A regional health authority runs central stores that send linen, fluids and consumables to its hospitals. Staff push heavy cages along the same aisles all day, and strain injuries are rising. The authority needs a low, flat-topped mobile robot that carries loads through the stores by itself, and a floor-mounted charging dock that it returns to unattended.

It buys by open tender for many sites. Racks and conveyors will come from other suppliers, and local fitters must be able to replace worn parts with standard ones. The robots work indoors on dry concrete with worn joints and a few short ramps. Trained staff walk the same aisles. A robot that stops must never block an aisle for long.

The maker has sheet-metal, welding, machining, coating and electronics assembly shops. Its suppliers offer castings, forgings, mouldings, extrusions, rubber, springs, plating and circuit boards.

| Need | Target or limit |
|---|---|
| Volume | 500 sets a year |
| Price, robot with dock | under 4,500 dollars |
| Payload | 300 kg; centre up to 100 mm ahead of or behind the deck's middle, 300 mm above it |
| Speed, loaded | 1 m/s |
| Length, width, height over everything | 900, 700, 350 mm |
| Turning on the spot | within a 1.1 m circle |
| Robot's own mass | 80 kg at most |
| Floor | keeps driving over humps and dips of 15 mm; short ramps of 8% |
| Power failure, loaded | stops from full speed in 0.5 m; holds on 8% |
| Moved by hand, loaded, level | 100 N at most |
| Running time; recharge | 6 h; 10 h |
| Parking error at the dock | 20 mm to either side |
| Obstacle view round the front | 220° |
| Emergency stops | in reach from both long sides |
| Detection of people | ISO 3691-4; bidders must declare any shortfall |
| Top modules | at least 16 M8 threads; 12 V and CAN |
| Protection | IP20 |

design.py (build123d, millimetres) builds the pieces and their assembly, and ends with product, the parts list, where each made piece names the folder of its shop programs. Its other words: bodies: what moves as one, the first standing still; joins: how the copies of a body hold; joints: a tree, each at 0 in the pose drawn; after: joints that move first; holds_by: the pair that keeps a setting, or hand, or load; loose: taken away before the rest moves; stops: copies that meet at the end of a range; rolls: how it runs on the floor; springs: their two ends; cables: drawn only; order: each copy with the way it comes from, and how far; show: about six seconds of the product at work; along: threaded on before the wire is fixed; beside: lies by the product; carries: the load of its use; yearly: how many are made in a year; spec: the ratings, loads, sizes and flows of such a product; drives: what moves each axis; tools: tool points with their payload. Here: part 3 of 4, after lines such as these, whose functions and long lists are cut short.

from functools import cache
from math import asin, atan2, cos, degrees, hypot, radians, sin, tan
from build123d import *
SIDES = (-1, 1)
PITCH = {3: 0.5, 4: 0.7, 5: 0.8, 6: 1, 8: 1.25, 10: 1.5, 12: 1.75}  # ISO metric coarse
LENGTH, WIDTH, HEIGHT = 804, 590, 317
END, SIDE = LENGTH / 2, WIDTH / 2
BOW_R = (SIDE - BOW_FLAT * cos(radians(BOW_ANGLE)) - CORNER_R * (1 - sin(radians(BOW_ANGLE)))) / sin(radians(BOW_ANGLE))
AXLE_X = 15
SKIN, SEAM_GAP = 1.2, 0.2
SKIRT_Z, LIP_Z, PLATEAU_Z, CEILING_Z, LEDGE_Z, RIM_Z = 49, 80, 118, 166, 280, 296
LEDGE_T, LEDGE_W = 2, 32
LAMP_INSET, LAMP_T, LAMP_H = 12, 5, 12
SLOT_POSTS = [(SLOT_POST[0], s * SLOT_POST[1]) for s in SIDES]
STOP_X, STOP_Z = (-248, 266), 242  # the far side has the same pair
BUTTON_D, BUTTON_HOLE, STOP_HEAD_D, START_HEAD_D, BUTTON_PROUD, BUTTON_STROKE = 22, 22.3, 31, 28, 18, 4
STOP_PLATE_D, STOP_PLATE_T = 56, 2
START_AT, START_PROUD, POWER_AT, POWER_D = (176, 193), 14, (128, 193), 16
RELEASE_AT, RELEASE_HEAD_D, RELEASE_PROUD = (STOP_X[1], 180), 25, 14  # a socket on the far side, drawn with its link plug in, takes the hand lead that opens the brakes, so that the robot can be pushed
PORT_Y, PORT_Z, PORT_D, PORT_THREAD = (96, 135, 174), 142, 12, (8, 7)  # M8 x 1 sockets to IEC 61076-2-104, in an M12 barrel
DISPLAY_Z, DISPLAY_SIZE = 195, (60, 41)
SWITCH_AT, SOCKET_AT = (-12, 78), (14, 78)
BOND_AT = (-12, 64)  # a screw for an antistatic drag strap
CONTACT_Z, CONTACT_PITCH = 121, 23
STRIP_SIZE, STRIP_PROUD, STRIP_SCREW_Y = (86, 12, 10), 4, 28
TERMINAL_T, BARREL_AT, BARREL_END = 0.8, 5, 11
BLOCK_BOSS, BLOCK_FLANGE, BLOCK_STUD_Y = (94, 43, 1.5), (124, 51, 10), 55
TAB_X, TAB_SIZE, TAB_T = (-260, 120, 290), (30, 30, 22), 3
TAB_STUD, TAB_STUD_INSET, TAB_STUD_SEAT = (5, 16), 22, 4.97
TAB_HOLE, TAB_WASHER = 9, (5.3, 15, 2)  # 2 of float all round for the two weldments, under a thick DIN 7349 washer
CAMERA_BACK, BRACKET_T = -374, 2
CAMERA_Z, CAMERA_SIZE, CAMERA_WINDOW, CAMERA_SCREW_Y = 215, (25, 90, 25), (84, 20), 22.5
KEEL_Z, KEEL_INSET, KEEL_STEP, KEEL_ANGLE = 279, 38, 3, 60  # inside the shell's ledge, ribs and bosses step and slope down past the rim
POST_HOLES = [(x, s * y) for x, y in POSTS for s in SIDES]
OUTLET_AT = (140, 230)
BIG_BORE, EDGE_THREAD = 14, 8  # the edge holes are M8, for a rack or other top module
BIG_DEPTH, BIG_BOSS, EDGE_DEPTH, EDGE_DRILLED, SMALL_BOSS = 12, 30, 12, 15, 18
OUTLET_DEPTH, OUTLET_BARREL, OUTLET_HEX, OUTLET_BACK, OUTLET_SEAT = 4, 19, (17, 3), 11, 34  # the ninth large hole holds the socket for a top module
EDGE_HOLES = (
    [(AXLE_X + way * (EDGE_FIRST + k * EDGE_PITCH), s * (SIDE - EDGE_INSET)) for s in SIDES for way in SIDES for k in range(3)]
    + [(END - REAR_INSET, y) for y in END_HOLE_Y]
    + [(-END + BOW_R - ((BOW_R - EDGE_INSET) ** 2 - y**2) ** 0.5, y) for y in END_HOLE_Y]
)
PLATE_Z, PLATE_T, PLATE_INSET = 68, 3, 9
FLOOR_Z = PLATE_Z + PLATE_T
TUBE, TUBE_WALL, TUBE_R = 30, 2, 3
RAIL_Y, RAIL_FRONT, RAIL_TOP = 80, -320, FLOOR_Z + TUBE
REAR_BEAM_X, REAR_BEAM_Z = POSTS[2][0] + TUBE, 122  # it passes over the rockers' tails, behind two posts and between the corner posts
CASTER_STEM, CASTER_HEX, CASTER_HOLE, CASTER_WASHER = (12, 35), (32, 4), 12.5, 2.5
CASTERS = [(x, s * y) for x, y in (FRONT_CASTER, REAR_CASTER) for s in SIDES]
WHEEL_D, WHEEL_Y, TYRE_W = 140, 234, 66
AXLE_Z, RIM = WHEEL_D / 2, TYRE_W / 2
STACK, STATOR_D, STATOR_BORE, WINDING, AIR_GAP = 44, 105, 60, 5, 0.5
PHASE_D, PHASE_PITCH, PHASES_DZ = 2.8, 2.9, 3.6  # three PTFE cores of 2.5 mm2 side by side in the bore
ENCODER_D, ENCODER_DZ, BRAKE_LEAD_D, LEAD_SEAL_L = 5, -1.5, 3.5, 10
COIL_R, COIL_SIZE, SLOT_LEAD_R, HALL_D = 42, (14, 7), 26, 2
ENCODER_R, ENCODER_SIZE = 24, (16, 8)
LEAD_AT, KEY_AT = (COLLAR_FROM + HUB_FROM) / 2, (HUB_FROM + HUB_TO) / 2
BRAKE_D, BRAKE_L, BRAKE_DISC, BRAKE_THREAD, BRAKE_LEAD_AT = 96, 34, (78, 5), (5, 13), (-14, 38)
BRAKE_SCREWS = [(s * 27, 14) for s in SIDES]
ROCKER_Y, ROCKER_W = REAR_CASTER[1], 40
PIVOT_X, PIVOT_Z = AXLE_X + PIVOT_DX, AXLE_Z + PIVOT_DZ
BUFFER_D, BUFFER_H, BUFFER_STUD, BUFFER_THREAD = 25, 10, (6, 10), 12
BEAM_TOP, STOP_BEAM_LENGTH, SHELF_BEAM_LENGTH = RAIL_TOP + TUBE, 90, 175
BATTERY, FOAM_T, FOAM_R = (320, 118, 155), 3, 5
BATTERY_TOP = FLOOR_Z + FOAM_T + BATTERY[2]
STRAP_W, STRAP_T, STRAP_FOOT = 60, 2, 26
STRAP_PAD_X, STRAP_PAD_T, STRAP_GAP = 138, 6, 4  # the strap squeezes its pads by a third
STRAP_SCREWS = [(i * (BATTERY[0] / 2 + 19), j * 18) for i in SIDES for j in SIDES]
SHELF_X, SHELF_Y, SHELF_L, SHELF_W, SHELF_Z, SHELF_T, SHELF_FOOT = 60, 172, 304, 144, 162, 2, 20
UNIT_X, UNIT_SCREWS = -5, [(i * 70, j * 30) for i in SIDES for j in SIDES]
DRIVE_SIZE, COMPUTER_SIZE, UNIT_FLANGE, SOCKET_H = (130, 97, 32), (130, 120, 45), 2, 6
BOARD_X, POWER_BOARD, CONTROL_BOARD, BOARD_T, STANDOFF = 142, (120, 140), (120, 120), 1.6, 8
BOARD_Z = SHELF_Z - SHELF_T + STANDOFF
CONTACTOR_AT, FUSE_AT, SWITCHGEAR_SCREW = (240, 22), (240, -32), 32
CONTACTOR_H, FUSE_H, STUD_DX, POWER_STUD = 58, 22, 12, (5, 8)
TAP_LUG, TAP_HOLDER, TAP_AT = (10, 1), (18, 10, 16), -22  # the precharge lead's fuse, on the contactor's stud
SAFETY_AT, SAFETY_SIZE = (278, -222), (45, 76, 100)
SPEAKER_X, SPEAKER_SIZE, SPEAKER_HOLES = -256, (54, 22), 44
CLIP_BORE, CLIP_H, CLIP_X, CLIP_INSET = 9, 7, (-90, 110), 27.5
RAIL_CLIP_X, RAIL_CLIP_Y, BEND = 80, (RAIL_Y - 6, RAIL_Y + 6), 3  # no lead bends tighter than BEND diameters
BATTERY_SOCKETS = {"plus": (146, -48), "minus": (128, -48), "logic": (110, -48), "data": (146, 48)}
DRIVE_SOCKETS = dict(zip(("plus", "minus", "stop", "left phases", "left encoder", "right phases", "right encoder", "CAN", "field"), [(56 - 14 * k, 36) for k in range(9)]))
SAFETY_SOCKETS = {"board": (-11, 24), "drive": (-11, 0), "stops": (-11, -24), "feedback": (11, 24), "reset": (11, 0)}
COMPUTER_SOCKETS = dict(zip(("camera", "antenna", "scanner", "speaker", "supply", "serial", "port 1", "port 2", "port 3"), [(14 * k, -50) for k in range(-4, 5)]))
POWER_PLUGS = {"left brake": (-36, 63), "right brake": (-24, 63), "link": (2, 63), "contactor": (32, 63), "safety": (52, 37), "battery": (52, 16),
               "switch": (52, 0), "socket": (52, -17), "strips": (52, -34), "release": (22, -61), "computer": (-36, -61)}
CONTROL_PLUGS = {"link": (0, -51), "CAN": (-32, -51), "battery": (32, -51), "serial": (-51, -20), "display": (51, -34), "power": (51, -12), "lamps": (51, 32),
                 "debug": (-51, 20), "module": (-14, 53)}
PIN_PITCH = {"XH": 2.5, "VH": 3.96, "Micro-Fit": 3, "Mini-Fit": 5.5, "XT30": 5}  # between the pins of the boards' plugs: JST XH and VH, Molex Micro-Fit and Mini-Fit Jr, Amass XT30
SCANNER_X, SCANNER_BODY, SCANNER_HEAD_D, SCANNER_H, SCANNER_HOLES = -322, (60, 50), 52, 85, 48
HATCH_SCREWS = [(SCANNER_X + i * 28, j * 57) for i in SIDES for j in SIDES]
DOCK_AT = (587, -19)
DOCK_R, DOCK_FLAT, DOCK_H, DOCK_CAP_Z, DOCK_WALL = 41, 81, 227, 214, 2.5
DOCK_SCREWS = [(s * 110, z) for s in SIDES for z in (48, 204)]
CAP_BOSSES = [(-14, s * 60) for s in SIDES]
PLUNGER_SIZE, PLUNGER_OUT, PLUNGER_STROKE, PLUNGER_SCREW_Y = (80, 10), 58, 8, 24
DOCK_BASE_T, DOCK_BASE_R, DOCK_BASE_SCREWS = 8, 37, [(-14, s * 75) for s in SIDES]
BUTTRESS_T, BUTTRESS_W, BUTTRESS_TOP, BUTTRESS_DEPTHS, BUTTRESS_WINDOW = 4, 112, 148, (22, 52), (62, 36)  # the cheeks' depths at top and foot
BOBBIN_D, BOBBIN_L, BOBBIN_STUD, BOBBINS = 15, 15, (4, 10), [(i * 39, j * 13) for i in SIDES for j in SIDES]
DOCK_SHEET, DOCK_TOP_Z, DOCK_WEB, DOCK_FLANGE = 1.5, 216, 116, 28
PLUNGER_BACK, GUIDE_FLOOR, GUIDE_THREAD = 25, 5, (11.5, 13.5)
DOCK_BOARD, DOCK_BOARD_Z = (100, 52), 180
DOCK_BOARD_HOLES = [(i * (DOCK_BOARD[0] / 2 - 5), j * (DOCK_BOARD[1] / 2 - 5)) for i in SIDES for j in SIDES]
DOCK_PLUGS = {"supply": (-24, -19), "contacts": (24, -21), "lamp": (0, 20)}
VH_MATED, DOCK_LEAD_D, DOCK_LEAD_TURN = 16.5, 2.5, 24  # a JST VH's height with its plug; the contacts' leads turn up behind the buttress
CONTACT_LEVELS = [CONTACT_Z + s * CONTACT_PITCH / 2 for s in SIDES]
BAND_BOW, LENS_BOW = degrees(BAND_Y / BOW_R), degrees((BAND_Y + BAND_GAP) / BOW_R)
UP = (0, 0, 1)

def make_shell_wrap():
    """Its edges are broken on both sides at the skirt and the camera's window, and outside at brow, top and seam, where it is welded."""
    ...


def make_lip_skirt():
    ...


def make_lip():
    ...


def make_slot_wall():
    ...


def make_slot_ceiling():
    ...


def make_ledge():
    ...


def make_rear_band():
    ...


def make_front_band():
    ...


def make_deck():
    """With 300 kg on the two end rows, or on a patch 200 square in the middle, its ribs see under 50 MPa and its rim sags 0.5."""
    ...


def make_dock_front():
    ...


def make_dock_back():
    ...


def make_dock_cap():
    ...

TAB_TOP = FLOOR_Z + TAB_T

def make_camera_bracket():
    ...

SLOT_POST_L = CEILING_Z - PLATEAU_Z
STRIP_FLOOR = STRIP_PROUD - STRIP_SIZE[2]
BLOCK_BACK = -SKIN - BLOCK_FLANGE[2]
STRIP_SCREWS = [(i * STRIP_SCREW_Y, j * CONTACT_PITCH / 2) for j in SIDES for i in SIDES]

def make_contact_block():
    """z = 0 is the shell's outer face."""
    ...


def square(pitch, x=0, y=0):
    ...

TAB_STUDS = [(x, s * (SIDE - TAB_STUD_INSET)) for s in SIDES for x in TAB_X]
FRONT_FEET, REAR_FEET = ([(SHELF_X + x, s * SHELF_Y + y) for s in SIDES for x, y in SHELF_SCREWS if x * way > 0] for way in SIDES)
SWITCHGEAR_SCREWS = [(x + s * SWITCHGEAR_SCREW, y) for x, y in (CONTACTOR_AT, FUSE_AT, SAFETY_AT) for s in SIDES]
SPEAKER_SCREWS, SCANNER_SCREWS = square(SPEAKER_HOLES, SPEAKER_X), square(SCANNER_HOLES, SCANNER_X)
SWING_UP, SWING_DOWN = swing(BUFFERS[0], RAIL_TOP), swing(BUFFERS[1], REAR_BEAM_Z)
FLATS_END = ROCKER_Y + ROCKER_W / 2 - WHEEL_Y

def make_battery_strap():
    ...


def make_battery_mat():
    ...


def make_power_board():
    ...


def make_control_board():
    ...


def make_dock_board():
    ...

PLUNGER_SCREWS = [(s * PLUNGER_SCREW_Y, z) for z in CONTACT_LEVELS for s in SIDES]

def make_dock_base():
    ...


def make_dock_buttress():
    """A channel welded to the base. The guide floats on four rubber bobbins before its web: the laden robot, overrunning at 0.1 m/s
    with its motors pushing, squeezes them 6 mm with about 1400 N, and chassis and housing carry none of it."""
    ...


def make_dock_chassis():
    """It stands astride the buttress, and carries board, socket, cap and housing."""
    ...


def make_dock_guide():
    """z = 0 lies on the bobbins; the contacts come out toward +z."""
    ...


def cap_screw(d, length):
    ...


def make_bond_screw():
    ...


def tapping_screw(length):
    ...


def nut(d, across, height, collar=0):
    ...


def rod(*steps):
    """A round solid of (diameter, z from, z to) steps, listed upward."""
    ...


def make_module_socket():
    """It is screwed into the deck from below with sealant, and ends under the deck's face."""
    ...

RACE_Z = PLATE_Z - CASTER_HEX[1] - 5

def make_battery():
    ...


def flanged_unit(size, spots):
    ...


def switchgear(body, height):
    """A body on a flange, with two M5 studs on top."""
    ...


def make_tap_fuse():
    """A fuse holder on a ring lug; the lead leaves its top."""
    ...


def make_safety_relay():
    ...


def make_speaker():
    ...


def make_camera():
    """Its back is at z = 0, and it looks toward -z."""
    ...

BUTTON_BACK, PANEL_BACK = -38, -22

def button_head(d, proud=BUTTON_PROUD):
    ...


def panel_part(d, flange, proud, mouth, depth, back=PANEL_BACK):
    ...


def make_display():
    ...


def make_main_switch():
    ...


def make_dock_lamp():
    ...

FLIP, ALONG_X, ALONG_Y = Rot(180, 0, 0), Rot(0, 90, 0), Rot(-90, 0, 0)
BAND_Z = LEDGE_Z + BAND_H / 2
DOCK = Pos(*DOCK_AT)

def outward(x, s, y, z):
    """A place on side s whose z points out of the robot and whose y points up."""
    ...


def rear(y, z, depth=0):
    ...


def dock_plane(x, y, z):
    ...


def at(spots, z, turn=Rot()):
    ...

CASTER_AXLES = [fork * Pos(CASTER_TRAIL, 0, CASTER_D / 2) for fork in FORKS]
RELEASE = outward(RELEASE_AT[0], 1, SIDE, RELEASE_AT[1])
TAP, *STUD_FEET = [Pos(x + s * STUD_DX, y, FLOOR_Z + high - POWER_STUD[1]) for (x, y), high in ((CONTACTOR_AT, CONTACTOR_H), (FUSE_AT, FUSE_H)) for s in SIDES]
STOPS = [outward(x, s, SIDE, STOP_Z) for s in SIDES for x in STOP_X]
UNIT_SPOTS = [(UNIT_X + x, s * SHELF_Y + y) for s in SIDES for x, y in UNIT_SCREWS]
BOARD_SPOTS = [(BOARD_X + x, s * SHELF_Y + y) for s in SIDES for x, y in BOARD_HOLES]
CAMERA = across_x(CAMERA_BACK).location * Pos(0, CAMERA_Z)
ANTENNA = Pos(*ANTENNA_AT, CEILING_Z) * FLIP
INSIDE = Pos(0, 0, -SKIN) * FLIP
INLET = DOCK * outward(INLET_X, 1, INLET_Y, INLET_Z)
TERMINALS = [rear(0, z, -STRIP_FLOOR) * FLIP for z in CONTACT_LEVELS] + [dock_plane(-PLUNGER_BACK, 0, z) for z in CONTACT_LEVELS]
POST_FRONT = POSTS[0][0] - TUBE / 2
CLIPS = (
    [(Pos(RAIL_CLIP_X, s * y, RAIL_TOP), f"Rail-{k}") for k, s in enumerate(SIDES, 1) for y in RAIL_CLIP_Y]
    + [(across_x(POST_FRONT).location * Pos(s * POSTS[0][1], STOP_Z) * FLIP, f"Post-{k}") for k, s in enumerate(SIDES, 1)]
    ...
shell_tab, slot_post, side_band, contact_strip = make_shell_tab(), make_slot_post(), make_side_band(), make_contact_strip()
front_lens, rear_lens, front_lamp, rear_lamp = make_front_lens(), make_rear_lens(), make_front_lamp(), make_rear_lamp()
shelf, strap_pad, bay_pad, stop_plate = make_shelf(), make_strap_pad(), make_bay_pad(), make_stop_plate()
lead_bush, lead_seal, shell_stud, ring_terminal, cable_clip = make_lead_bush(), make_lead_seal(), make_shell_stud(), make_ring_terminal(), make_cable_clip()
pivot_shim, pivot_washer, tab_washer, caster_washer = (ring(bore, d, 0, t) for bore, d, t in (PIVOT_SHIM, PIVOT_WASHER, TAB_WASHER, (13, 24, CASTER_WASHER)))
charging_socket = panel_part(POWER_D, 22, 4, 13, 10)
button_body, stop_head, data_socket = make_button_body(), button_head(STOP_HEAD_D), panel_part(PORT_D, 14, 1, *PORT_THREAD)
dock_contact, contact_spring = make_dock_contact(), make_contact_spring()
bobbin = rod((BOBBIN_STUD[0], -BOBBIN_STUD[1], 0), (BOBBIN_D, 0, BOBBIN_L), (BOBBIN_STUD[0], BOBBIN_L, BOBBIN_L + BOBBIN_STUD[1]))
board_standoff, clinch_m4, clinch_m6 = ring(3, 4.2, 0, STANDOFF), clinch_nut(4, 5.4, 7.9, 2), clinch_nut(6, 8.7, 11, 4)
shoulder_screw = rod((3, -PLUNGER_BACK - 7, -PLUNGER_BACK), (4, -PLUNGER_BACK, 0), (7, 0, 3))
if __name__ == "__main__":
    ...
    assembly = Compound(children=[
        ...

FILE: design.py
        *[place * cap_screw(3, 6) for place in at(HATCH_SCREWS, PLATE_Z - PLATE_T, FLIP)],  # Hatch screw
        Pos(SPEAKER_X, 0, FLOOR_Z) * make_speaker(),  # Speaker-1
        *[place * cap_screw(3, 6) for place in at(SPEAKER_SCREWS, FLOOR_Z + 2)],  # Speaker screw
        Pos(0, 0, FLOOR_Z) * make_battery_mat(),  # Battery mat-1
        *[outward(0, s, BATTERY[1] / 2, FLOOR_Z + TUBE / 2) * bay_pad for s in SIDES],  # Bay pad
        Pos(0, 0, FLOOR_Z + FOAM_T) * make_battery(),  # Battery-1
        *[Pos(s * STRAP_PAD_X, 0, BATTERY_TOP + STRAP_GAP - STRAP_PAD_T) * strap_pad for s in SIDES],  # Strap pad
        Pos() * make_battery_strap(),  # Battery strap-1
        *[place * cap_screw(6, 10) for place in at(STRAP_SCREWS, FLOOR_Z + STRAP_T)],  # Strap screw
        Pos(*CONTACTOR_AT, FLOOR_Z) * switchgear((46, 42), CONTACTOR_H),  # Contactor-1
        Pos(*FUSE_AT, FLOOR_Z) * switchgear((46, 22), FUSE_H),  # Main fuse-1
        TAP * make_tap_fuse(),  # Tap fuse-1
        *[place * nut(POWER_STUD[0], 8, 4.7) for place in (TAP * Pos(0, 0, TAP_LUG[1]), *STUD_FEET)],  # Stud nut
        Pos(*SAFETY_AT, FLOOR_Z) * make_safety_relay(),  # Safety relay-1
        *[place * cap_screw(4, 10) for place in at(SWITCHGEAR_SCREWS, FLOOR_Z + 4)],  # Switchgear screw
        *[Pos(SHELF_X, s * SHELF_Y) * shelf for s in SIDES],  # Shelf
        *[place * cap_screw(4, 8) for place in at(FRONT_FEET, FLOOR_Z + SHELF_T) + at(REAR_FEET, BEAM_TOP + SHELF_T)],  # Shelf screw
        *[place * clinch_m4 for place in at(UNIT_SPOTS, SHELF_Z - SHELF_T, FLIP)],  # Unit nut
        Pos(UNIT_X, -SHELF_Y, SHELF_Z) * flanged_unit(DRIVE_SIZE, DRIVE_SOCKETS),  # Servo drive-1
        Pos(UNIT_X, SHELF_Y, SHELF_Z) * flanged_unit(COMPUTER_SIZE, COMPUTER_SOCKETS),  # Computer-1
        *[place * cap_screw(4, 6) for place in at(UNIT_SPOTS, SHELF_Z + UNIT_FLANGE)],  # Unit screw
        *[place * board_standoff for place in at(BOARD_SPOTS, SHELF_Z - SHELF_T)],  # Board standoff
        Pos(BOARD_X, -SHELF_Y, BOARD_Z) * make_power_board(),  # Power board-1
        Pos(BOARD_X, SHELF_Y, BOARD_Z) * make_control_board(),  # Control board-1
        *[place * cap_screw(3, 8) for place in at(BOARD_SPOTS, BOARD_Z + BOARD_T)],  # Board screw
        Pos() * make_shell_wrap(),  # Shell wrap-1
        *[Pos(x, s * (SIDE - SKIN)) * Rot(0, 0, 90 - s * 90) * shell_tab for s in SIDES for x in TAB_X],  # Shell tab
        *[place * INSIDE * stop_plate for place in STOPS],  # Stop plate
        Pos() * make_slot_wall(),  # Slot wall-1
        Pos() * make_lip_skirt(),  # Lip skirt-1
        Pos() * make_lip(),  # Lip-1
        Pos() * make_slot_ceiling(),  # Slot ceiling-1
        Pos() * make_camera_bracket(),  # Camera bracket-1
        Pos() * make_ledge(),  # Ledge-1
        *[Pos(0, 0, BAND_Z) * turn * side_band for turn in (FLIP, Rot())],  # Side band
        Pos(0, 0, BAND_Z) * make_front_band(),  # Front band-1
        Pos(0, 0, BAND_Z) * make_rear_band(),  # Rear band-1
        *[rear(s * BLOCK_STUD_Y, CONTACT_Z) * FLIP * rod((4, 0, 16)) for s in SIDES],  # Block stud
        *[place * shell_stud for place in at(TAB_STUDS, TAB_TOP, FLIP)],  # Shell stud
        *[place * tab_washer for place in at(TAB_STUDS, PLATE_Z, FLIP)],  # Shell washer
        *[place * nut(TAB_STUD[0], 8, 4.7, 1.5) for place in at(TAB_STUDS, PLATE_Z - TAB_WASHER[2], FLIP)],  # Shell nut
        *[place * slot_post for place in at(SLOT_POSTS, PLATEAU_Z + SLOT_POST_L / 2)],  # Slot post
        *[place * cap_screw(5, 10) for place in at(SLOT_POSTS, CEILING_Z + SKIN) + at(SLOT_POSTS, PLATEAU_Z - SKIN, FLIP)],  # Slot post screw
        CAMERA * make_camera(),  # Depth camera-1
        *[CAMERA * place * cap_screw(3, 6) for place in at([(s * CAMERA_SCREW_Y, 0) for s in SIDES], BRACKET_T)],  # Camera screw
        ANTENNA * rod((PORT_D - 2, PANEL_BACK, -12), (PORT_D, -12, 0), (40, 0, 10)),  # Antenna-1
        *[place * button_body for place in STOPS],  # Stop switch
        *[place * stop_head for place in STOPS],  # Stop button
        rear(*START_AT) * button_body,  # Start switch-1
        rear(*START_AT) * button_head(START_HEAD_D, START_PROUD),  # Start button-1
        RELEASE * panel_part(BUTTON_D, RELEASE_HEAD_D, RELEASE_PROUD, 18, 0.6, BUTTON_BACK),  # Brake release socket-1
        *[place * INSIDE * nut(BUTTON_D, 27, 4) for place in (*[stop * Pos(0, 0, -STOP_PLATE_T) for stop in STOPS], rear(*START_AT), RELEASE)],  # Button nut
        rear(*POWER_AT) * panel_part(POWER_D, 19, 1.5, 13, 0.6),  # Power button-1
        *[place * charging_socket for place in (rear(*SOCKET_AT), INLET)],  # Charging socket
        *[place * FLIP * nut(POWER_D, 19, 3) for place in (rear(*POWER_AT, SKIN), rear(*SOCKET_AT, SKIN), INLET * Pos(0, 0, -DOCK_SHEET))],  # Panel nut
        *[rear(y, PORT_Z) * data_socket for y in PORT_Y],  # Data socket
        *[place * INSIDE * nut(PORT_D, 18, 6) for place in (*[rear(y, PORT_Z) for y in PORT_Y], ANTENNA)],  # Socket nut
        rear(0, DISPLAY_Z) * make_display(),  # Display-1
        rear(*SWITCH_AT) * make_main_switch(),  # Main switch-1
        rear(*BOND_AT) * make_bond_screw(),  # Bond screw-1
        rear(*BOND_AT) * INSIDE * nut(4, 7, 3.2),  # Bond nut-1
        rear(0, CONTACT_Z) * make_contact_block(),  # Contact block-1
        *[rear(0, z, -STRIP_FLOOR) * contact_strip for z in CONTACT_LEVELS],  # Contact strip
        *[rear(y, CONTACT_Z + z, -BLOCK_BACK) * FLIP * cap_screw(4, 10) for y, z in STRIP_SCREWS],  # Strip screw
        *[rear(s * BLOCK_STUD_Y, CONTACT_Z, -BLOCK_BACK) * FLIP * nut(4, 7, 3.2) for s in SIDES],  # Block nut
        *[place * ring_terminal for place in TERMINALS],  # Ring terminal
        *[place * Pos(0, 0, TERMINAL_T) * cap_screw(3, 6) for place in TERMINALS],  # Terminal screw
        *[place * cable_clip for place, _ in CLIPS],  # Cable clip
        *[Pos(0, 0, LEDGE_Z + LAMP_H / 2) * turn * front_lamp for turn in (FLIP, Rot())],  # Front lamp
        *[Pos(0, 0, LEDGE_Z + LAMP_H / 2) * turn * rear_lamp for turn in (FLIP, Rot())],  # Rear lamp
        *[Pos(0, 0, BAND_Z) * turn * front_lens for turn in (FLIP, Rot())],  # Front lens
        *[Pos(0, 0, BAND_Z) * turn * rear_lens for turn in (FLIP, Rot())],  # Rear lens
        Pos() * make_deck(),  # Deck-1
        *[place * cap_screw(8, 35) for place in at(POST_HOLES, HEIGHT - BIG_DEPTH)],  # Deck screw
        Pos(*OUTLET_AT, RIM_Z) * make_module_socket(),  # Module socket-1
        DOCK * make_dock_base(),  # Dock base-1
        DOCK * make_dock_buttress(),  # Dock buttress-1
        DOCK * make_dock_chassis(),  # Dock chassis-1
        *[DOCK * place * cap_screw(4, 8) for place in at(DOCK_BASE_SCREWS, DOCK_BASE_T + DOCK_SHEET)],  # Dock base screw
        dock_plane(0, 0, CONTACT_Z) * FLIP * make_dock_guide(),  # Dock guide-1
        *[dock_plane(0, y, CONTACT_Z + z) * bobbin for y, z in BOBBINS],  # Bobbin
        *[dock_plane(BOBBIN_L + BUTTRESS_T, y, CONTACT_Z + z) * nut(BOBBIN_STUD[0], 7, 3.2, 1.8) for y, z in BOBBINS],  # Bobbin nut
        *[dock_plane(-PLUNGER_BACK, 0, z) * FLIP * dock_contact for z in CONTACT_LEVELS],  # Dock contact
        *[dock_plane(-PLUNGER_BACK, y, z) * contact_spring for y, z in PLUNGER_SCREWS],  # Contact spring
        *[dock_plane(0, y, z) * shoulder_screw for y, z in PLUNGER_SCREWS],  # Contact screw
        *[dock_plane(0, y, DOCK_BOARD_Z + z) * board_standoff for y, z in DOCK_BOARD_HOLES],  # Dock standoff
        dock_plane(STANDOFF, 0, DOCK_BOARD_Z) * make_dock_board(),  # Dock board-1
        *[dock_plane(STANDOFF + BOARD_T, y, DOCK_BOARD_Z + z) * cap_screw(3, 8) for y, z in DOCK_BOARD_HOLES],  # Dock board screw
        DOCK * make_dock_cap(),  # Dock cap-1
        DOCK * Pos(0, 0, DOCK_H - DOCK_WALL - 1) * make_dock_lamp(),  # Dock lamp-1
        *[DOCK * place * tapping_screw(9.5) for place in at(CAP_BOSSES, DOCK_TOP_Z - DOCK_SHEET, FLIP)],  # Dock cap screw
        DOCK * make_dock_front(),  # Dock front-1
        DOCK * make_dock_back(),  # Dock back-1
        *[dock_plane(DOCK_SHEET + DOCK_WALL, y, z) * tapping_screw(13) for y, z in DOCK_SCREWS],  # Dock screw
    ])


# ---------------------------------------------------------------- the product

def copies(piece, last, first=1):
    return [f"{piece}-{k}" for k in range(first, last + 1)]


def share(piece, count, k):
    """The k-th lot of count copies."""
    return copies(piece, k * count, (k - 1) * count + 1)


def made(name, material, finish, **more):
    return {name: {"folder": name.lower().replace(" ", "_"), "material": material, "finish": finish, **more}}


def bought(name, what, finish=None, material=None, grams=None, **more):
    said = {"finish": finish, "material": material, "grams": grams}
    return {name: {"bought": what, **{k: v for k, v in said.items() if v}, **more}}


def thread(male, d, start, end, pitch=None):
    return {"male": male, "d": d, "pitch": pitch or PITCH[d], "from": list(start), "to": list(end)}


def barrel(d, length=12):
    return [thread(True, d, (0, 0, 0), (0, 0, -length), 1)]


def studs(height):
    return [thread(True, POWER_STUD[0], (s * STUD_DX, 0, height - POWER_STUD[1]), (s * STUD_DX, 0, height)) for s in SIDES]


def put(names, way=None, travel=60):
    names = [names] if isinstance(names, str) else names
    return {"put": names, "from": list(way), "travel": travel} if way else {"put": names}


def group(name, steps, way, travel):
    return [{"group": name, "steps": steps}, put("@" + name, way, travel)]


def lead(d, colour, points, body="chassis", moving=None, count=0):
    """A cable through these corners, each rounded. Its first count points ride on the moving body."""
    points = [Vector(p) for p in points]
    ways = [(b - a).normalized() for a, b in zip(points, points[1:])]
    marks = [(points[0], ways[0])]
    for corner, before, after in zip(points[1:], ways, ways[1:]):
        room = BEND * d * tan(radians(before.get_angle(after)) / 2)
        marks += [(corner - before * room, before), (corner + after * room, after)]
    marks.append((points[-1], ways[-1]))
    through = marks[:1] + [b for a, b in zip(marks, marks[1:]) if (b[0] - a[0]).length > 0.5]
    return {"d": d, "finish": colour + " rubber", "through": [[moving if k < count else body, [round(v, 1) for v in p], [round(v, 3) for v in way]] for k, (p, way) in enumerate(through)]}


def alongside(points, offset):
    """The corners of a core that starts this far from these, and keeps its distance round every bend."""
    points, offset = [Vector(p) for p in points], Vector(offset)
    ways = [(b - a).normalized() for a, b in zip(points, points[1:])]
    moved = [points[0] + offset]
    for corner, before, after in zip(points[1:], ways, ways[1:]):
        lean = offset.dot(after) / (1 + before.dot(after))
        moved.append(corner + offset - before * lean)
        offset -= (before + after) * lean
    return [*moved, points[-1] + offset]


def pair(d, points, offset):
    """A black core and a red one, to either side of these corners."""
    return [lead(d, colour, alongside(points, Vector(offset) * s)) for colour, s in CORES]


def rise(spot, z):
    """From a socket straight up to height z."""
    return [spot, (*spot[:2], z)]


def hop(a, b, z, *via):
    return [*rise(a, z), *[(*p, z) for p in via], *rise(b, z)[::-1]]


def spots(table, x, y, z):
    return {name: (x + dx, y + dy, z) for name, (dx, dy) in table.items()}


BAT = spots(BATTERY_SOCKETS, 0, 0, BATTERY_TOP + SOCKET_H)
DRV = spots(DRIVE_SOCKETS, UNIT_X, -SHELF_Y, SHELF_Z + DRIVE_SIZE[2] + SOCKET_H)
CPU = spots(COMPUTER_SOCKETS, UNIT_X, SHELF_Y, SHELF_Z + COMPUTER_SIZE[2] + SOCKET_H)
PWR = spots(POWER_PLUGS, BOARD_X, -SHELF_Y, BOARD_Z + BOARD_T)
CTL = spots(CONTROL_PLUGS, BOARD_X, SHELF_Y, BOARD_Z + BOARD_T)
SAFE = spots(SAFETY_SOCKETS, *SAFETY_AT, FLOOR_Z + SAFETY_SIZE[2] + SOCKET_H)
STUDS = {"in": (-STUD_DX, 0), "out": (STUD_DX, 0)}
FUSE, CONTACTOR = spots(STUDS, *FUSE_AT, FLOOR_Z + FUSE_H), spots(STUDS, *CONTACTOR_AT, FLOOR_Z + CONTACTOR_H)
COIL = spots({"coil": (0, -13), "mirror": (0, 13)}, *CONTACTOR_AT, FLOOR_Z + CONTACTOR_H - 8)
TAP_OUT = tuple((TAP * Pos(TAP_AT, 0, TAP_HOLDER[2])).position)
HANDS, CORES = {1: "left", 2: "right"}, (("black", -1), ("red", 1))
PANEL_X, STOP_Y, LAMP_Y, LAMP_Z = END + PANEL_BACK, SIDE + BUTTON_BACK, SIDE - LAMP_INSET - LAMP_T, LEDGE_Z + LAMP_H / 2


def motor_leads(k, s):
    """The phases and the Hall lead run from the outboard coil ends through the hub's slot. Phases and encoder leave through the shaft, and the brake's lead
    over the rocker; each arches, slack, to its clip on the rail."""
    hand, clip_z, (inner, outer) = HANDS[k], RAIL_TOP + CLIP_H, RAIL_CLIP_Y
    side = lambda *points: [(x, s * y, z) for x, y, z in points]
    onward = lambda x, y, z, socket: side((RAIL_CLIP_X - 16, y, clip_z), (x, y, clip_z), (x, y, z)) + rise(socket, z)[::-1]
    y, level, coil_end, coil, slot = WHEEL_Y + LEAD_AT + 2.5, AXLE_Z + PHASES_DZ, WHEEL_Y + STACK / 2 + WINDING - 1, AXLE_Z + COIL_R - COIL_SIZE[0] / 2, AXLE_Z + SLOT_LEAD_R
    under_stator = lambda x: side((x, coil_end, coil), (x, coil_end, slot), (x, y, slot))
    x = AXLE_X + 2 * PHASE_PITCH
    hall = under_stator(x) + side((AXLE_X + SLOT_LEAD_R, y, AXLE_Z + 10), (AXLE_X + SLOT_LEAD_R, y, AXLE_Z - 12), (AXLE_X + ENCODER_SIZE[0] / 2, y, AXLE_Z - ENCODER_R))
    phases = under_stator(AXLE_X) + side((AXLE_X, y, level), (AXLE_X, 107, level), (AXLE_X, 107, 144), (46, outer, 144))
    phases += onward(100, outer, (218, 248)[k - 1], DRV[f"{hand} phases"])
    level = AXLE_Z + ENCODER_DZ
    encoder = side((AXLE_X, y, AXLE_Z - ENCODER_R + ENCODER_SIZE[1] / 2), (AXLE_X, y, level), (AXLE_X, 101, level), (AXLE_X, 101, 132), (42, inner + 2, 132))
    encoder += onward(104, inner + 2, (230, 258)[k - 1], DRV[f"{hand} encoder"])
    x, level = AXLE_X + BRAKE_LEAD_AT[0], AXLE_Z + BRAKE_LEAD_AT[1]
    brake = side((x, WHEEL_Y + FLATS_END, level), (x, 108, level), (x, 108, 142), (12, inner - 2.5, 142), (42, inner - 2.5, 142))
    brake += onward(114, inner - 2.5, (196, 242)[k - 1], PWR[f"{hand} brake"])
    cores = [(PHASE_D, colour, alongside(phases, (j * PHASE_PITCH, 0, 0)), 9) for j, colour in enumerate(("yellow", "green", "blue"), -1)]
    moving = [lead(d, colour, points, moving=f"{hand} rocker", count=count) for d, colour, points, count in (*cores, (ENCODER_D, "grey", encoder, 5), (BRAKE_LEAD_D, "black", brake, 3))]
    return [*moving, lead(HALL_D, "grey", hall, f"{hand} rocker")]


def from_rear(x, y, z, bend_x, lane_y, lane_z, socket):
    """From the back of a part in the rear wall, along the wall and up, then over to its socket."""
    along = [(bend_x, lane_y, z)] if lane_y != y else []
    up = [(bend_x, lane_y, lane_z)] if lane_z != z else []
    return [(x, y, z), (bend_x, y, z), *along, *up, *rise(socket, lane_z)[::-1]]


def beside_pin(spot, dx, dy):
    return (spot[0] + dx, spot[1] + dy, spot[2])


def there_and_back(points):
    """These corners, then their mirror images on the robot's other side."""
    return [*points, *[(x, -y, z) for x, y, z in points[::-1]]]


def lamp_leads(colour, s):
    """One core of the chain from the control board through the four corner lamps, along the ledge."""
    plug, z, lane_x, lane_y = beside_pin(CTL["lamps"], 0, -PIN_PITCH["VH"] * s), LAMP_Z + 1.25 * s, END - CLIP_INSET, SIDE - CLIP_INSET
    bow = BOW_R - LAMP_INSET - LAMP_T / 2
    front_x, front_y = BOW_R - END - bow * cos(radians(LENS_BOW)), bow * sin(radians(LENS_BOW))
    low, up_y = KEEL_Z - 9 + 1.25 * s, SIDE - LEDGE_W - 5 - 1.25 * s
    runs = [[*rise(plug, low), (292, plug[1], low), (292, up_y, low), (292, up_y, z), (292, LAMP_Y, z)], there_and_back([(END - LAMP_INSET - LAMP_T, 160, z), (lane_x, 160, z)]),
            [(280, LAMP_Y, z), (280, lane_y, z), (-264, lane_y, z), (-264, LAMP_Y, z)], there_and_back([(front_x, front_y, z), (front_x, 130, z), (-lane_x, 110, z)])]
    return [lead(1.8, colour, run) for run in runs]


def stop_leads():
    """From switch to switch: along each side wall, and across in front of the two front posts."""
    front, back, wall = STOP_X[0] + 5, STOP_X[1] - 5, SIDE - SKIN - CLIP_H
    side = [(back, STOP_Y), (back, 236), (215, 236), (165, wall), (-150, wall), (-197, 236), (front, 236), (front, STOP_Y)]
    cross = [(STOP_X[0] - 5, STOP_Y, STOP_Z), (STOP_X[0] - 5, 200, STOP_Z), (POST_FRONT - CLIP_H, 120, STOP_Z)]
    return [lead(4, "yellow", run) for run in (*[[(x, s * y, STOP_Z) for x, y in side] for s in SIDES], there_and_back(cross))]


def in_dock(*points):
    return [(DOCK_AT[0] + x, DOCK_AT[1] + y, z) for x, y, z in points]


def dock_plug(name, out, dy=0):
    y, z = DOCK_PLUGS[name]
    return [(STANDOFF + BOARD_T, y + dy, DOCK_BOARD_Z + z), (out, y + dy, DOCK_BOARD_Z + z)]


def contact_lead(name, colour, s, z):
    """From a dock contact through the buttress and up to its plug, which it enters from under the finger grip."""
    pin, bend = dock_plug("contacts", STANDOFF + BOARD_T + VH_MATED + BEND * DOCK_LEAD_D, -PIN_PITCH["VH"] * s)
    corners = [(BARREL_END - PLUNGER_BACK, BARREL_AT, z), (DOCK_LEAD_TURN, BARREL_AT, z), (*bend[:2], BUTTRESS_TOP), bend, pin]
    return lead(DOCK_LEAD_D, colour, in_dock(*corners), "dock", name, 1)


WHITE, FRAME, GREY, CYAN = "#fafafa paint", "#34373b paint", "#bdbdbd plastic", "#7ff2fc plastic"
BLACK, WHEEL = "black plastic", "#303030 paint"
S235, DC01, ALU = "mild steel S235", "steel DC01", "aluminium 6061-T6"
DOWN, AHEAD, ASTERN = (0, 0, -1), (-1, 0, 0), (1, 0, 0)
CASTER = "low twin-wheel swivel castor 48 mm with M12 stem, polyurethane, sealed bearings, 150 kg"
BRAKE = "spring-applied holding brake 96 x 34, 16 N m, 36 V 18 W"
MOTOR = "frameless outer-rotor brushless motor 114 x 44, 36-48 V, 350 W, 12 N m, 30 N m peak, Hall sensors"
ENCODER = "magnetic ring encoder 1024 lines, 5 V"
STOP = "emergency stop switch 22 mm, latching, 2 NC, 24 V 3 A"

START = "push button switch 22 mm, 1 NO, 24 V 3 A"


def motor_steps(k, s):
    out, inward = (0, s, 0), (0, -s, 0)
    one = lambda *pieces: [f"{p}-{k}" for p in pieces]
    return [
        put(one("Motor shaft")), put(one("Key"), UP, 20), put(f"Lead bush-{2 * k - 1}", DOWN, 20), put(f"Lead bush-{2 * k}", UP, 20),
        *group(f"stator {k}", [put(one("Stator hub")), put(one("Stator"), inward), put(one("Encoder head"), inward)], out, 80),
        *group(f"inner cover {k}", [put(one("Inner cover")), put(one("Inboard bearing inner", "Inboard bearing outer"), out, 30), put(one("Shaft seal"), inward, 20), put(one("Encoder ring"), out, 20)], inward, 120),
        *group(f"drum {k}", [put(one("Wheel drum")), put(one("Magnet ring"), inward, 80), put(one("Tyre"), out, 80)], out, 90),
        put(share("Cover screw", 6, 2 * k - 1), inward, 25),
        *group(f"outer cover {k}", [put(one("Outer cover")), put(one("Outboard bearing inner", "Outboard bearing outer"), inward, 30)], out, 40),
        put(share("Cover screw", 6, 2 * k), out, 25), {"put": one("Lead seal"), "in_place": "poured"},
        put(one("Brake body", "Brake disc"), inward, 90),
    ]


def caster_steps(k):
    return [put([f"Caster {p}-{k}" for p in ("plate", "fork", "wheel")], DOWN), put(f"Caster washer-{k}", UP, 30), put(f"Caster nut-{k}", UP, 30)]


def rocker_steps(k, s):
    """The rocker is built up on the bench, and lifted into the frame."""
    bushes = [put(name, (0, i, 0), 40) for name, i in zip(share("Pivot bush", 2, k), SIDES)]
    return group(f"rocker {k}", [
        put(f"Rocker-{k}"), *bushes, put(share("Buffer", 2, k), UP, 30), *caster_steps(k + 2),
        *group(f"hub motor {k}", motor_steps(k, s), DOWN, 100),
        put(f"Clamp cap-{k}", DOWN, 30), put(share("Clamp screw", 4, k), DOWN, 50), put(share("Brake screw", 2, k), (0, -s, 0), 60),
    ], DOWN, 150)


def shelf_steps(k, unit, board):
    steps = [put(f"Shelf-{k}"), put(share("Unit nut", 4, k), DOWN, 20), put(share("Board standoff", 4, k), DOWN, 20),
             put(unit, UP), put(share("Unit screw", 4, k), UP), put(board, UP), put(share("Board screw", 4, k), UP, 20)]
    return [*group(f"shelf {k}", steps, UP, 230), put(share("Shelf screw", 2, k) + share("Shelf screw", 2, k + 2), UP, 20)]


DOCK_PARTS = (
    [f"Dock {p}-1" for p in ("base", "buttress", "chassis", "guide", "board", "cap", "lamp", "front", "back")] + ["Charging socket-2", "Panel nut-3"]
    + [n for p in ("Bobbin", "Bobbin nut", "Contact spring", "Dock standoff", "Dock board screw", "Dock screw") for n in copies(p, 4)]
    + [n for p in ("Dock base screw", "Dock cap screw") for n in copies(p, 2)]
)
DOCK_GAP = DOCK_AT[0] - PLUNGER_OUT - END - STRIP_PROUD
PLUNGERS = {"lower contact": 1, "upper contact": 2}
BUTTONS = [(f"stop {k}", f"Stop switch-{k}", f"Stop button-{k}", place) for k, place in enumerate(STOPS, 1)] + [("start", "Start switch-1", "Start button-1", rear(*START_AT))]
facing = lambda place, way=1: [round(way * v) for v in Plane(place).z_dir]

product = {
    "name": "Autonomous mobile robot base, 300 kg, with charging dock",
    "yearly": 500,
    "pieces": {
        **made("Deck", "aluminium A356", "#5a5a5a paint", threads=[thread(False, PORT_D, (*OUTLET_AT, HEIGHT - OUTLET_DEPTH), (*OUTLET_AT, RIM_Z), 1),
                                                                    *[thread(False, EDGE_THREAD, (x, y, HEIGHT), (x, y, HEIGHT - EDGE_DEPTH)) for x, y in EDGE_HOLES]]),
        **made("Shell wrap", DC01, WHITE), **made("Lip", DC01, WHITE), **made("Lip skirt", DC01, WHITE), **made("Slot wall", DC01, WHITE), **made("Slot ceiling", DC01, WHITE),
        **made("Ledge", DC01, WHITE), **made("Side band", DC01, WHITE), **made("Front band", DC01, WHITE), **made("Rear band", DC01, WHITE),
        **made("Shell tab", DC01, WHITE), **made("Stop plate", DC01, WHITE), **made("Camera bracket", DC01, WHITE),
        **made("Front lens", "acrylic", CYAN), **made("Rear lens", "acrylic", CYAN),
        **made("Slot post", "stainless steel 303", "stainless steel"),
        **made("Contact block", "acetal (POM)", BLACK), **made("Contact strip", "brass C360", "nickel"),
        **made("Base plate", S235, FRAME), **made("Rail", S235, FRAME), **made("Cross member", S235, FRAME), **made("Rear beam", S235, FRAME),
        **made("Outrigger", S235, FRAME), **made("Post", S235, FRAME), **made("Corner post", S235, FRAME), **made("Post cap", S235, FRAME), **made("Block prop", S235, FRAME),
        **made("Caster pad", S235, FRAME), **made("Pivot lug", S235, FRAME), **made("Stop beam", S235, FRAME), **made("Shelf beam", S235, FRAME),
        **made("Wheel arch", DC01, FRAME), **made("Scanner plate", S235, "zinc steel"),
        **made("Rocker", ALU, "aluminium"), **made("Clamp cap", ALU, "aluminium"), **made("Pivot bush", "phosphor bronze", "bronze"), **made("Pivot shaft", "steel C45", "blackened steel"),
        **made("Motor shaft", "steel C45", "blackened steel"), **made("Stator hub", ALU, "aluminium"), **made("Wheel drum", S235, "blackened steel"),
        **made("Inner cover", ALU, WHEEL), **made("Outer cover", ALU, WHEEL), **made("Tyre", "rubber NR", "black rubber"),
        **made("Battery strap", DC01, "zinc steel"), **made("Battery mat", "foam", "black foam"), **made("Strap pad", "foam", "black foam"), **made("Bay pad", "foam", "black foam"),
        **made("Shelf", "aluminium 5052-H32", "aluminium"),
        **made("Power board", "FR4", "green"), **made("Control board", "FR4", "green"), **made("Dock board", "FR4", "green"),
        **made("Dock front", "ABS", GREY), **made("Dock back", "ABS", GREY), **made("Dock cap", "ABS", "#cfcfcf plastic"),
        **made("Dock base", S235, "zinc steel"), **made("Dock buttress", S235, "zinc steel"), **made("Dock chassis", DC01, "zinc steel"), **made("Dock guide", "acetal (POM)", "#6e6e6e plastic"),
        **made("Dock contact", "brass C360", "nickel"), **made("Contact spring", "stainless steel 304", "stainless steel"),
        **bought("Caster plate", CASTER, "zinc steel", "steel", 170, threads=[thread(True, CASTER_STEM[0], (0, 0, PLATE_Z), (0, 0, PLATE_Z + CASTER_STEM[1]))]),
        **bought("Caster fork", CASTER, "zinc steel", "steel", 210), **bought("Caster wheel", CASTER, "black rubber", "polyurethane", 130),
        **bought("Stator", MOTOR, "copper", "steel", 1650), **bought("Magnet ring", MOTOR, "nickel", "steel", 420),
        **bought("Brake body", BRAKE, "zinc steel", "steel", 1150, threads=[thread(False, BRAKE_THREAD[0], (x, y, FLATS_END), (x, y, FLATS_END + BRAKE_THREAD[1])) for x, y in BRAKE_SCREWS]),
        **bought("Brake disc", BRAKE, "#5b4a3a plastic", "phenolic", 35),
        **bought("Encoder head", ENCODER, "green plastic", "plastic", 4), **bought("Encoder ring", ENCODER, "blackened steel", "steel", 8),
        **bought("Inboard bearing inner", "BEARING 6005"), **bought("Inboard bearing outer", "BEARING 6005"),
        **bought("Outboard bearing inner", "BEARING 6003"), **bought("Outboard bearing outer", "BEARING 6003"),
        **bought("Shaft seal", "radial shaft seal DIN 3760 25 x 35 x 7, NBR", "black rubber", "rubber NBR", 6),
        **bought("Key", "parallel key DIN 6885 A 6 x 6 x 16", "steel", "steel", 4),
        **bought("Lead bush", "cable bush for a 12 mm hole, nylon", "white plastic", "PA6", 0.2),
        **bought("Lead seal", "neutral-cure silicone potting compound", "black rubber", "silicone", 1),
        **bought("Cable clip", "self-adhesive cable clip, bore 9, nylon", "white plastic", "PA6", 0.7),
        **bought("Ring terminal", "angled crimp ring terminal M3, 1.5 mm2, tinned", "tin", "copper", 0.6),
        **bought("Module socket", "panel socket M8, female, 4 poles, IP67, in an M12 x 1 barrel for rear mounting", BLACK, "zinc", 16, threads=[thread(True, PORT_D, (0, 0, 0), (0, 0, OUTLET_BARREL), 1)]),
        **bought("Buffer", "polyurethane buffer 25 x 10 with M6 stud", "black rubber", "rubber", 12, threads=[thread(True, BUFFER_STUD[0], (0, 0, 0), (0, 0, -BUFFER_STUD[1]))]),
        **bought("Battery", "LiFePO4 battery pack 38.4 V 25 Ah with BMS protection, thermistor and fused 10 A auxiliary port", "#2a4f8f paint", "steel", 9000),
        **bought("Servo drive", "two-channel brushless servo drive 24-48 V, 2 x 15 A, 30 A peak, CAN, quick-stop, forward-inhibit and safe-torque-off inputs", "#202020 paint", "aluminium", 450),
        **bought("Computer", "fanless navigation computer 12 V 20 W with Wi-Fi", "#9aa0a6 paint", "aluminium", 750),
        **bought("Contactor", "DC contactor 48 V 80 A, 24 V coil, with mirror contact", BLACK, "plastic", 190, threads=studs(CONTACTOR_H)),
        **bought("Tap fuse", "MINI blade fuse 2 A 58 V in a holder with M5 ring lug", BLACK, "plastic", 6), **bought("Stud nut", "ISO4032 M5"),
        **bought("Brake release socket", "panel socket for a 22 mm hole, 8 poles, 60 V 3 A, with captive link plug", "#e8c11c plastic", "plastic", 45, threads=barrel(BUTTON_D)),
        **bought("Bobbin", "rubber bobbin mount 15 x 15, two M4 x 10 studs, 55 Shore A, 60 N/mm", "black rubber", "rubber NR", 7,
                 threads=[thread(True, BOBBIN_STUD[0], (0, 0, z), (0, 0, z + s * BOBBIN_STUD[1])) for z, s in zip((0, BOBBIN_L), SIDES)]),
        **bought("Safety relay", "two-channel safety relay 24 V 3 W, monitored reset, instant and 0.5 s delayed contacts", "#e8c11c plastic", "plastic", 260),
        **bought("Main fuse", "MIDI fuse 40 A 58 V in holder", BLACK, "plastic", 45, threads=studs(FUSE_H)),
        **bought("Laser scanner", "2D laser scanner 270 degrees, 12 V 4 W, Ethernet and a switching output for its near field", BLACK, "plastic", 260, threads=[thread(False, 3, (x, y, 0), (x, y, 7)) for x, y in square(SCANNER_HOLES)]),
        **bought("Depth camera", "depth camera, USB 5 V 2 W", BLACK, "aluminium", 75, threads=[thread(False, 3, (s * CAMERA_SCREW_Y, 0, 0), (s * CAMERA_SCREW_Y, 0, -6)) for s in SIDES]),
        **bought("Speaker", "loudspeaker 50 mm, 4 ohm 3 W", BLACK, "steel", 60),
        **bought("Antenna", "dual-band Wi-Fi puck antenna, M12 stud", BLACK, "plastic", 30, threads=barrel(PORT_D)),
        **bought("Stop switch", STOP, BLACK, "plastic", 25, threads=barrel(BUTTON_D, 14)), **bought("Stop button", STOP, "#ee3038 plastic", "plastic", 8),
        **bought("Start switch", START, "#2f7d1c plastic", "plastic", 22, threads=barrel(BUTTON_D, 14)), **bought("Start button", START, "#3f9628 plastic", "plastic", 7),
        **bought("Button nut", "panel nut M22 x 1", BLACK, "plastic", 2, threads=[thread(False, BUTTON_D, (0, 0, 0), (0, 0, 4), 1)]),
        **bought("Power button", "flush push button switch 16 mm, 24 V 2 A", "stainless steel", "stainless steel", 14, threads=barrel(POWER_D)),
        **bought("Charging socket", "charging socket GX16, 2 poles, 60 V 7 A", BLACK, "zinc", 14, threads=barrel(POWER_D)),
        **bought("Panel nut", "panel nut M16 x 1", "nickel", "brass", 3, threads=[thread(False, POWER_D, (0, 0, 0), (0, 0, 3), 1)]),
        **bought("Data socket", "panel socket M8, female, 4 poles, in an M12 x 1 barrel", "#555555 plastic", "zinc", 10, threads=barrel(PORT_D)),
        **bought("Display", "battery display 60 x 41, snap-in, 5 V", "#5c5c5c plastic", "plastic", 30),
        **bought("Front lamp", "flexible side-bending LED strip 5 x 12, 12 V 2 W, 240 long", CYAN, "silicone", 17),
        **bought("Rear lamp", "flexible side-bending LED strip 5 x 12, 12 V 2 W, 225 long", CYAN, "silicone", 16),
        **bought("Main switch", "SWITCH rocker", BLACK), **bought("Dock lamp", "LED 5", "#5fdc3c plastic"),
        **bought("Contact screw", "precision shoulder screw 4 x 25, M3", "nickel", "steel", 4, threads=[thread(True, 3, (0, 0, -PLUNGER_BACK), (0, 0, -PLUNGER_BACK - 7))]),
        **bought("Deck screw", "ISO4762 M8x35", "blackened steel"), **bought("Cover screw", "ISO10642 M4x12", "blackened steel"),
        **bought("Clamp screw", "ISO4762 M6x40"), **bought("Brake screw", "ISO4762 M5x50"), **bought("Pivot screw", "ISO4762 M10x20"), **bought("Pivot set screw", "ISO4026 M5x10"),
        **bought("Strap screw", "ISO4762 M6x10"), **bought("Bond screw", "ISO7380 M4x10"), **bought("Bond nut", "ISO4032 M4"),
        **bought("Slot post screw", "ISO4762 M5x10"), **bought("Strip screw", "ISO4762 M4x10"), **bought("Bobbin nut", "ISO10511 M4"),
        **bought("Switchgear screw", "ISO4762 M4x10"), **bought("Shelf screw", "ISO4762 M4x8"), **bought("Unit screw", "ISO4762 M4x6"), **bought("Dock base screw", "ISO4762 M4x8"),
        **bought("Scanner screw", "ISO4762 M3x8"), **bought("Board screw", "ISO4762 M3x8"), **bought("Dock board screw", "ISO4762 M3x8"),
        **bought("Speaker screw", "ISO4762 M3x6"), **bought("Camera screw", "ISO4762 M3x6"), **bought("Hatch screw", "ISO4762 M3x6"), **bought("Terminal screw", "ISO4762 M3x6"),
        **bought("Dock screw", "TAPPING 2.9x13"), **bought("Dock cap screw", "TAPPING 2.9x9.5"),
        **bought("Caster nut", "ISO7040 M12"), **bought("Caster washer", "ISO7089 M12"), **bought("Block nut", "ISO4032 M4"), **bought("Socket nut", "ISO4035 M12x1"),
        **bought("Shell stud", "STUD M5x16"), **bought("Shell nut", "ISO7040 M5"),
        **bought("Shell washer", "thick washer DIN 7349 for M5, 200 HV", "zinc steel", "steel", 2.4), **bought("Pivot washer", "large washer ISO 7093 for M10", "zinc steel", "steel", 12),
        **bought("Pivot shim", "shim ring DIN 988, 11 x 17 x 1", "steel", "steel", 1),
        **bought("Strap nut", "CLINCH M6"), **bought("Floor nut", "CLINCH M4"), **bought("Unit nut", "CLINCH M4"), **bought("Block stud", "STUD M4x16", WHITE),
        **bought("Board standoff", "STANDOFF M3x8"), **bought("Dock standoff", "STANDOFF M3x8"),
    },
    "bodies": {
        "chassis": ["Base plate-1"],
        **{f"{hand} rocker": [f"{p}-{k}" for p in ("Rocker", "Clamp cap", "Brake body", "Motor shaft", "Key", "Lead seal", "Stator hub", "Stator", "Encoder head", "Inboard bearing inner", "Outboard bearing inner")]
           + [f"Caster {p}-{k + 2}" for p in ("plate", "washer", "nut")] + [name for p in ("Pivot bush", "Buffer", "Lead bush", "Brake screw") for name in share(p, 2, k)]
           + share("Clamp screw", 4, k) for k, hand in HANDS.items()},
        **{f"{hand} wheel": [f"{p}-{k}" for p in ("Wheel drum", "Tyre", "Magnet ring", "Inner cover", "Outer cover", "Brake disc", "Shaft seal", "Encoder ring", "Inboard bearing outer", "Outboard bearing outer")]
           + share("Cover screw", 12, k) for k, hand in HANDS.items()},
        **{f"caster fork {k}": [f"Caster fork-{k}"] for k in range(1, 5)},
        **{f"caster wheel {k}": [f"Caster wheel-{k}"] for k in range(1, 5)},
        **{name: [head] for name, _, head, _ in BUTTONS},
        "dock": DOCK_PARTS,
        **{name: [f"Dock contact-{k}", f"Ring terminal-{k + 2}", f"Terminal screw-{k + 2}", *share("Contact screw", 2, k)] for name, k in PLUNGERS.items()},
    },
    # The pivot, clamp, brake, cover and contact screws go in with thread locker
    "joins": [
        # Frame: MIG welded in a jig
        *[[name, "Base plate-1", "weld"] for piece, n in (("Rail", 2), ("Cross member", 2), ("Corner post", 2), ("Outrigger", 4), ("Caster pad", 2), ("Pivot lug", 2), ("Wheel arch", 2)) for name in copies(piece, n)],
        *[[name, f"Rail-{k}", "weld"] for k in HANDS for name in ("Cross member-1", "Cross member-2", f"Outrigger-{k}", f"Outrigger-{k + 2}", f"Pivot lug-{k}", f"Stop beam-{k}", f"Shelf beam-{k}")],
        *[[f"Caster pad-{k}", f"Outrigger-{k}", "weld"] for k in HANDS],
        *[[f"Post-{k}", under, "weld"] for k, under in enumerate(["Cross member-1"] * 2 + copies("Outrigger", 4, 3) + ["Cross member-2"] * 2, 1)],
        *[[name, "Rear beam-1", "weld"] for name in copies("Post", 6, 5) + copies("Corner post", 2) + copies("Block prop", 2)],
        *[[f"Post cap-{k}", post, "weld"] for k, post in enumerate(copies("Post", 6) + copies("Corner post", 2), 1)],
        # Shell: TIG welded and ground smooth
        *[[name, "Shell wrap-1", "weld"] for name in ("Slot wall-1", "Lip skirt-1", "Slot ceiling-1", "Ledge-1", *copies("Stop plate", 4), *copies("Shell tab", 3, 2), *copies("Shell tab", 6, 5))],
        *[[name, "Lip skirt-1", "weld"] for name in ("Lip-1", "Shell tab-1", "Shell tab-4")],
        ["Lip-1", "Slot wall-1", "weld"], ["Slot ceiling-1", "Slot wall-1", "weld"], ["Camera bracket-1", "Slot ceiling-1", "weld"],
        *[[name, "Ledge-1", "weld"] for name in ("Side band-1", "Side band-2", "Front band-1", "Rear band-1")],
        *[[name, host, "press"] for names, host in (
            (copies("Strap nut", 4) + copies("Floor nut", 10), "Base plate-1"), (copies("Block stud", 2), "Shell wrap-1"), (copies("Dock standoff", 4), "Dock chassis-1"),
            *[(share("Unit nut", 4, k) + share("Board standoff", 4, k), f"Shelf-{k}") for k in HANDS], *[(share("Pivot bush", 2, k), f"Rocker-{k}") for k in HANDS]) for name in names],
        *[[name, f"Motor shaft-{k}", "glue"] for k in HANDS for name in share("Lead bush", 2, k)],
        *[[f"{a}-{k}", f"{b}-{k}", how] for k in HANDS for a, b, how in (
            ("Stator hub", "Motor shaft", "press"), ("Lead seal", "Motor shaft", "glue"), ("Stator", "Stator hub", "glue"), ("Encoder head", "Stator hub", "glue"),
            ("Inboard bearing outer", "Inner cover", "press"), ("Outboard bearing outer", "Outer cover", "press"), ("Shaft seal", "Inner cover", "press"),
            ("Encoder ring", "Inner cover", "glue"), ("Magnet ring", "Wheel drum", "glue"), ("Tyre", "Wheel drum", "glue"))],
        *[[name, "Ledge-1", "glue"] for piece in ("Front lens", "Rear lens", "Front lamp", "Rear lamp") for name in copies(piece, 2)],
        ["Battery mat-1", "Base plate-1", "glue"], *[[name, "Battery strap-1", "glue"] for name in copies("Strap pad", 2)], *[[f"Bay pad-{k}", f"Rail-{k}", "glue"] for k in HANDS],
        *[[f"Cable clip-{k}", host, "glue"] for k, (_, host) in enumerate(CLIPS, 1)],
        *[[f"Shell stud-{k}", f"Shell tab-{k}", "press"] for k in range(1, 7)],
        ["Display-1", "Shell wrap-1", "snap"], ["Main switch-1", "Shell wrap-1", "snap"],
        ["Dock lamp-1", "Dock cap-1", "glue"], ["Dock buttress-1", "Dock base-1", "weld"],
    ],
    "joints": [
        *[joint for hand, s in zip(HANDS.values(), SIDES) for joint in (
            {"name": f"{hand} suspension", "type": "hinge", "on": "chassis", "moves": f"{hand} rocker", "at": [PIVOT_X, s * ROCKER_Y, PIVOT_Z], "axis": [0, 1, 0], "range": [-SWING_DOWN, SWING_UP]},
            {"name": f"{hand} wheel", "type": "hinge", "on": f"{hand} rocker", "moves": f"{hand} wheel", "at": [AXLE_X, s * WHEEL_Y, AXLE_Z], "axis": [0, -1, 0]})],
        *[joint for k, ((x, y), axle, host) in enumerate(zip(CASTERS, CASTER_AXLES, ("chassis", "chassis", "left rocker", "right rocker")), 1) for joint in (
            {"name": f"caster swivel {k}", "type": "hinge", "on": host, "moves": f"caster fork {k}", "at": [x, y, RACE_Z], "axis": [0, 0, 1]},
            {"name": f"caster roll {k}", "type": "hinge", "on": f"caster fork {k}", "moves": f"caster wheel {k}", "at": [round(v, 3) for v in axle.position], "axis": [0, -1, 0]})],
        *[{"name": name, "type": "slide", "on": "chassis", "moves": name, "at": list(place.position), "axis": facing(place, -1), "range": [0, BUTTON_STROKE], "holds_by": [body, head]} for name, body, head, place in BUTTONS],
        # The dock is no part of the robot, and nothing guides it: it is screwed to the floor where it is set up, and this slide is only the robot's distance from it
        {"name": "dock distance", "type": "slide", "on": "chassis", "moves": "dock", "at": [*DOCK_AT, 0], "axis": [1, 0, 0], "range": [-DOCK_GAP - PLUNGER_STROKE, 600], "loose": True,
         "after": dict.fromkeys(PLUNGERS, PLUNGER_STROKE)},
        *[{"name": name, "type": "slide", "on": "dock", "moves": name, "at": in_dock((-PLUNGER_BACK, 0, CONTACT_LEVELS[k - 1]))[0], "axis": [1, 0, 0], "range": [0, PLUNGER_STROKE]} for name, k in PLUNGERS.items()],
    ],
    "stops": [
        *[{"joint": f"{hand} suspension", "at": SWING_UP, "between": [f"Buffer-{2 * k - 1}", f"Stop beam-{k}"]} for k, hand in HANDS.items()],
        *[{"joint": f"{hand} suspension", "at": -SWING_DOWN, "between": [f"Buffer-{2 * k}", "Rear beam-1"]} for k, hand in HANDS.items()],
        *[{"joint": name, "at": 0, "between": [f"Contact screw-{2 * k}", "Dock guide-1"]} for name, k in PLUNGERS.items()],
        *[{"joint": name, "at": PLUNGER_STROKE, "between": [f"Dock contact-{k}", "Dock guide-1"]} for name, k in PLUNGERS.items()],
        *[{"joint": name, "at": BUTTON_STROKE, "between": [head, body]} for name, body, head, _ in BUTTONS],
    ],
    "springs": [
        *[{"copy": f"Contact spring-{k + 1}", "from": [list(PLUNGERS)[k // 2], in_dock((-PLUNGER_BACK, y, z))[0]], "to": ["dock", in_dock((-GUIDE_FLOOR, y, z))[0]]} for k, (y, z) in enumerate(PLUNGER_SCREWS)],
    ],
    # 1 m/s on a 140 mm wheel is 820 degrees a second. Laden, 0.3 m/s2 on a level floor takes 185 N, or 6.5 N m a wheel.
    # The rockers put over two fifths of the laden weight on the tyres. Without power the brakes hold 457 N, or a slope of 10 %.
    # The payload's centre lies between the front casters and the pivot shaft; further back, the chassis leans onto the rear buffers. It reverses at 0.1 m/s at most.
    "drives": [{"joint": f"{hand} wheel", "by": [f"Stator-{k}", f"Magnet ring-{k}"], "rated": 12, "peak": 30, "speed": 820, "brake": True} for k, hand in HANDS.items()],
    "tools": [{"on": "Deck-1", "at": [AXLE_X, 0, HEIGHT], "payload_kg": 300}],
    "carries": [{"on": ["Deck-1"], "newtons": 2943}],
    "rolls": {"along": [-1, 0, 0], "wheels": [*[[f"{hand} wheel", f"Tyre-{k}"] for k, hand in HANDS.items()], *[[f"caster roll {k}", f"Caster wheel-{k}"] for k in range(1, 5)]]},
    "beside": ["Dock base-1"],
    # Rails
    #   38.4 V, 40 A: battery > main fuse > contactor > servo drive > three phases of each motor (15 A, 30 A peak, on 2.5 mm2 each)
    #   38.4 V, 10 A: battery's auxiliary port > power board, where the charge of 43.8 V, 3.1 A joins it through diodes from socket and strips
    #   38.4 V, 5 A: that port > time-lag fuse > main switch > three converters, and the relay and 22 ohm that precharge the drive through a 2 A fuse on the contactor's stud
    #   38.4 V, 1.1 A: main switch > a delayed contact of the safety relay > both brakes > their drivers
    #   38.4 V, 2 A: auxiliary port or charger > a fuse of its own > release socket > the hand lead's button, 2 NO > both brakes > that button > ground, past main switch, stop circuit and controller
    #   24 V, 3 A: power board > safety relay > a delayed contact > contactor coil and precharge relay
    #   12 V, 3 A: power board > computer, which feeds scanner, camera and speaker
    #   12 V, 3 A: power board > charge relay and, by the link, the control board's lamp driver and, through a 1 A fuse and with CAN, the socket in the deck
    #   5 V, 0.5 A: control board > display, and 3.3 V for its own chips
    # Inputs and drivers
    #   encoders and Hall sensors > servo drive; servo drive > CAN > control board > serial > computer; battery data > control board > serial > display
    #   the scanner's near field > the drive's forward inhibit, past computer and controller; a watchdog resets a controller that hangs, and the brakes close
    #   four stop switches and the release socket's link plug in series, two channels > safety relay: the drive brakes at once; 0.5 s later its torque is cut, the contactor opens and the brakes close
    #   start button and the contactor's mirror contact > the safety relay's reset, which a welded contactor prevents
    #   control board > link > drivers of contactor, precharge, brakes and charge relay; it leaves the drive off while the charger is plugged in
    #   power button > control board; three data sockets and antenna > computer
    #   dock: socket, 43.8 V > dock board > lamp and, through its relay, the two contacts
    # A lead without a partner is one sheathed cable that holds all its cores; plugs, the main leads' lugs and the ties between the clips are left undrawn
    "cables": [
        lead(5, "red", hop(BAT["plus"], FUSE["in"], 258)),
        lead(5, "red", hop(FUSE["out"], CONTACTOR["out"], 160)),
        lead(5, "red", hop(CONTACTOR["in"], DRV["plus"], 222, (196, 10), (182, -104), (84, -122))),
        lead(5, "black", hop(BAT["minus"], DRV["minus"], 268)),
        *pair(3, hop(PWR["battery"], BAT["logic"], 274), (0, PIN_PITCH["XT30"] / 2, 0)),
        *pair(3, [*rise(PWR["switch"], 192), (346, PWR["switch"][1], 192), (346, PWR["switch"][1], REAR_BEAM_Z + TUBE + 16), (366, SWITCH_AT[0], 150), (366, *SWITCH_AT), (END - 17, *SWITCH_AT)],
              (-PIN_PITCH["Mini-Fit"] / 2, 0, 0)),
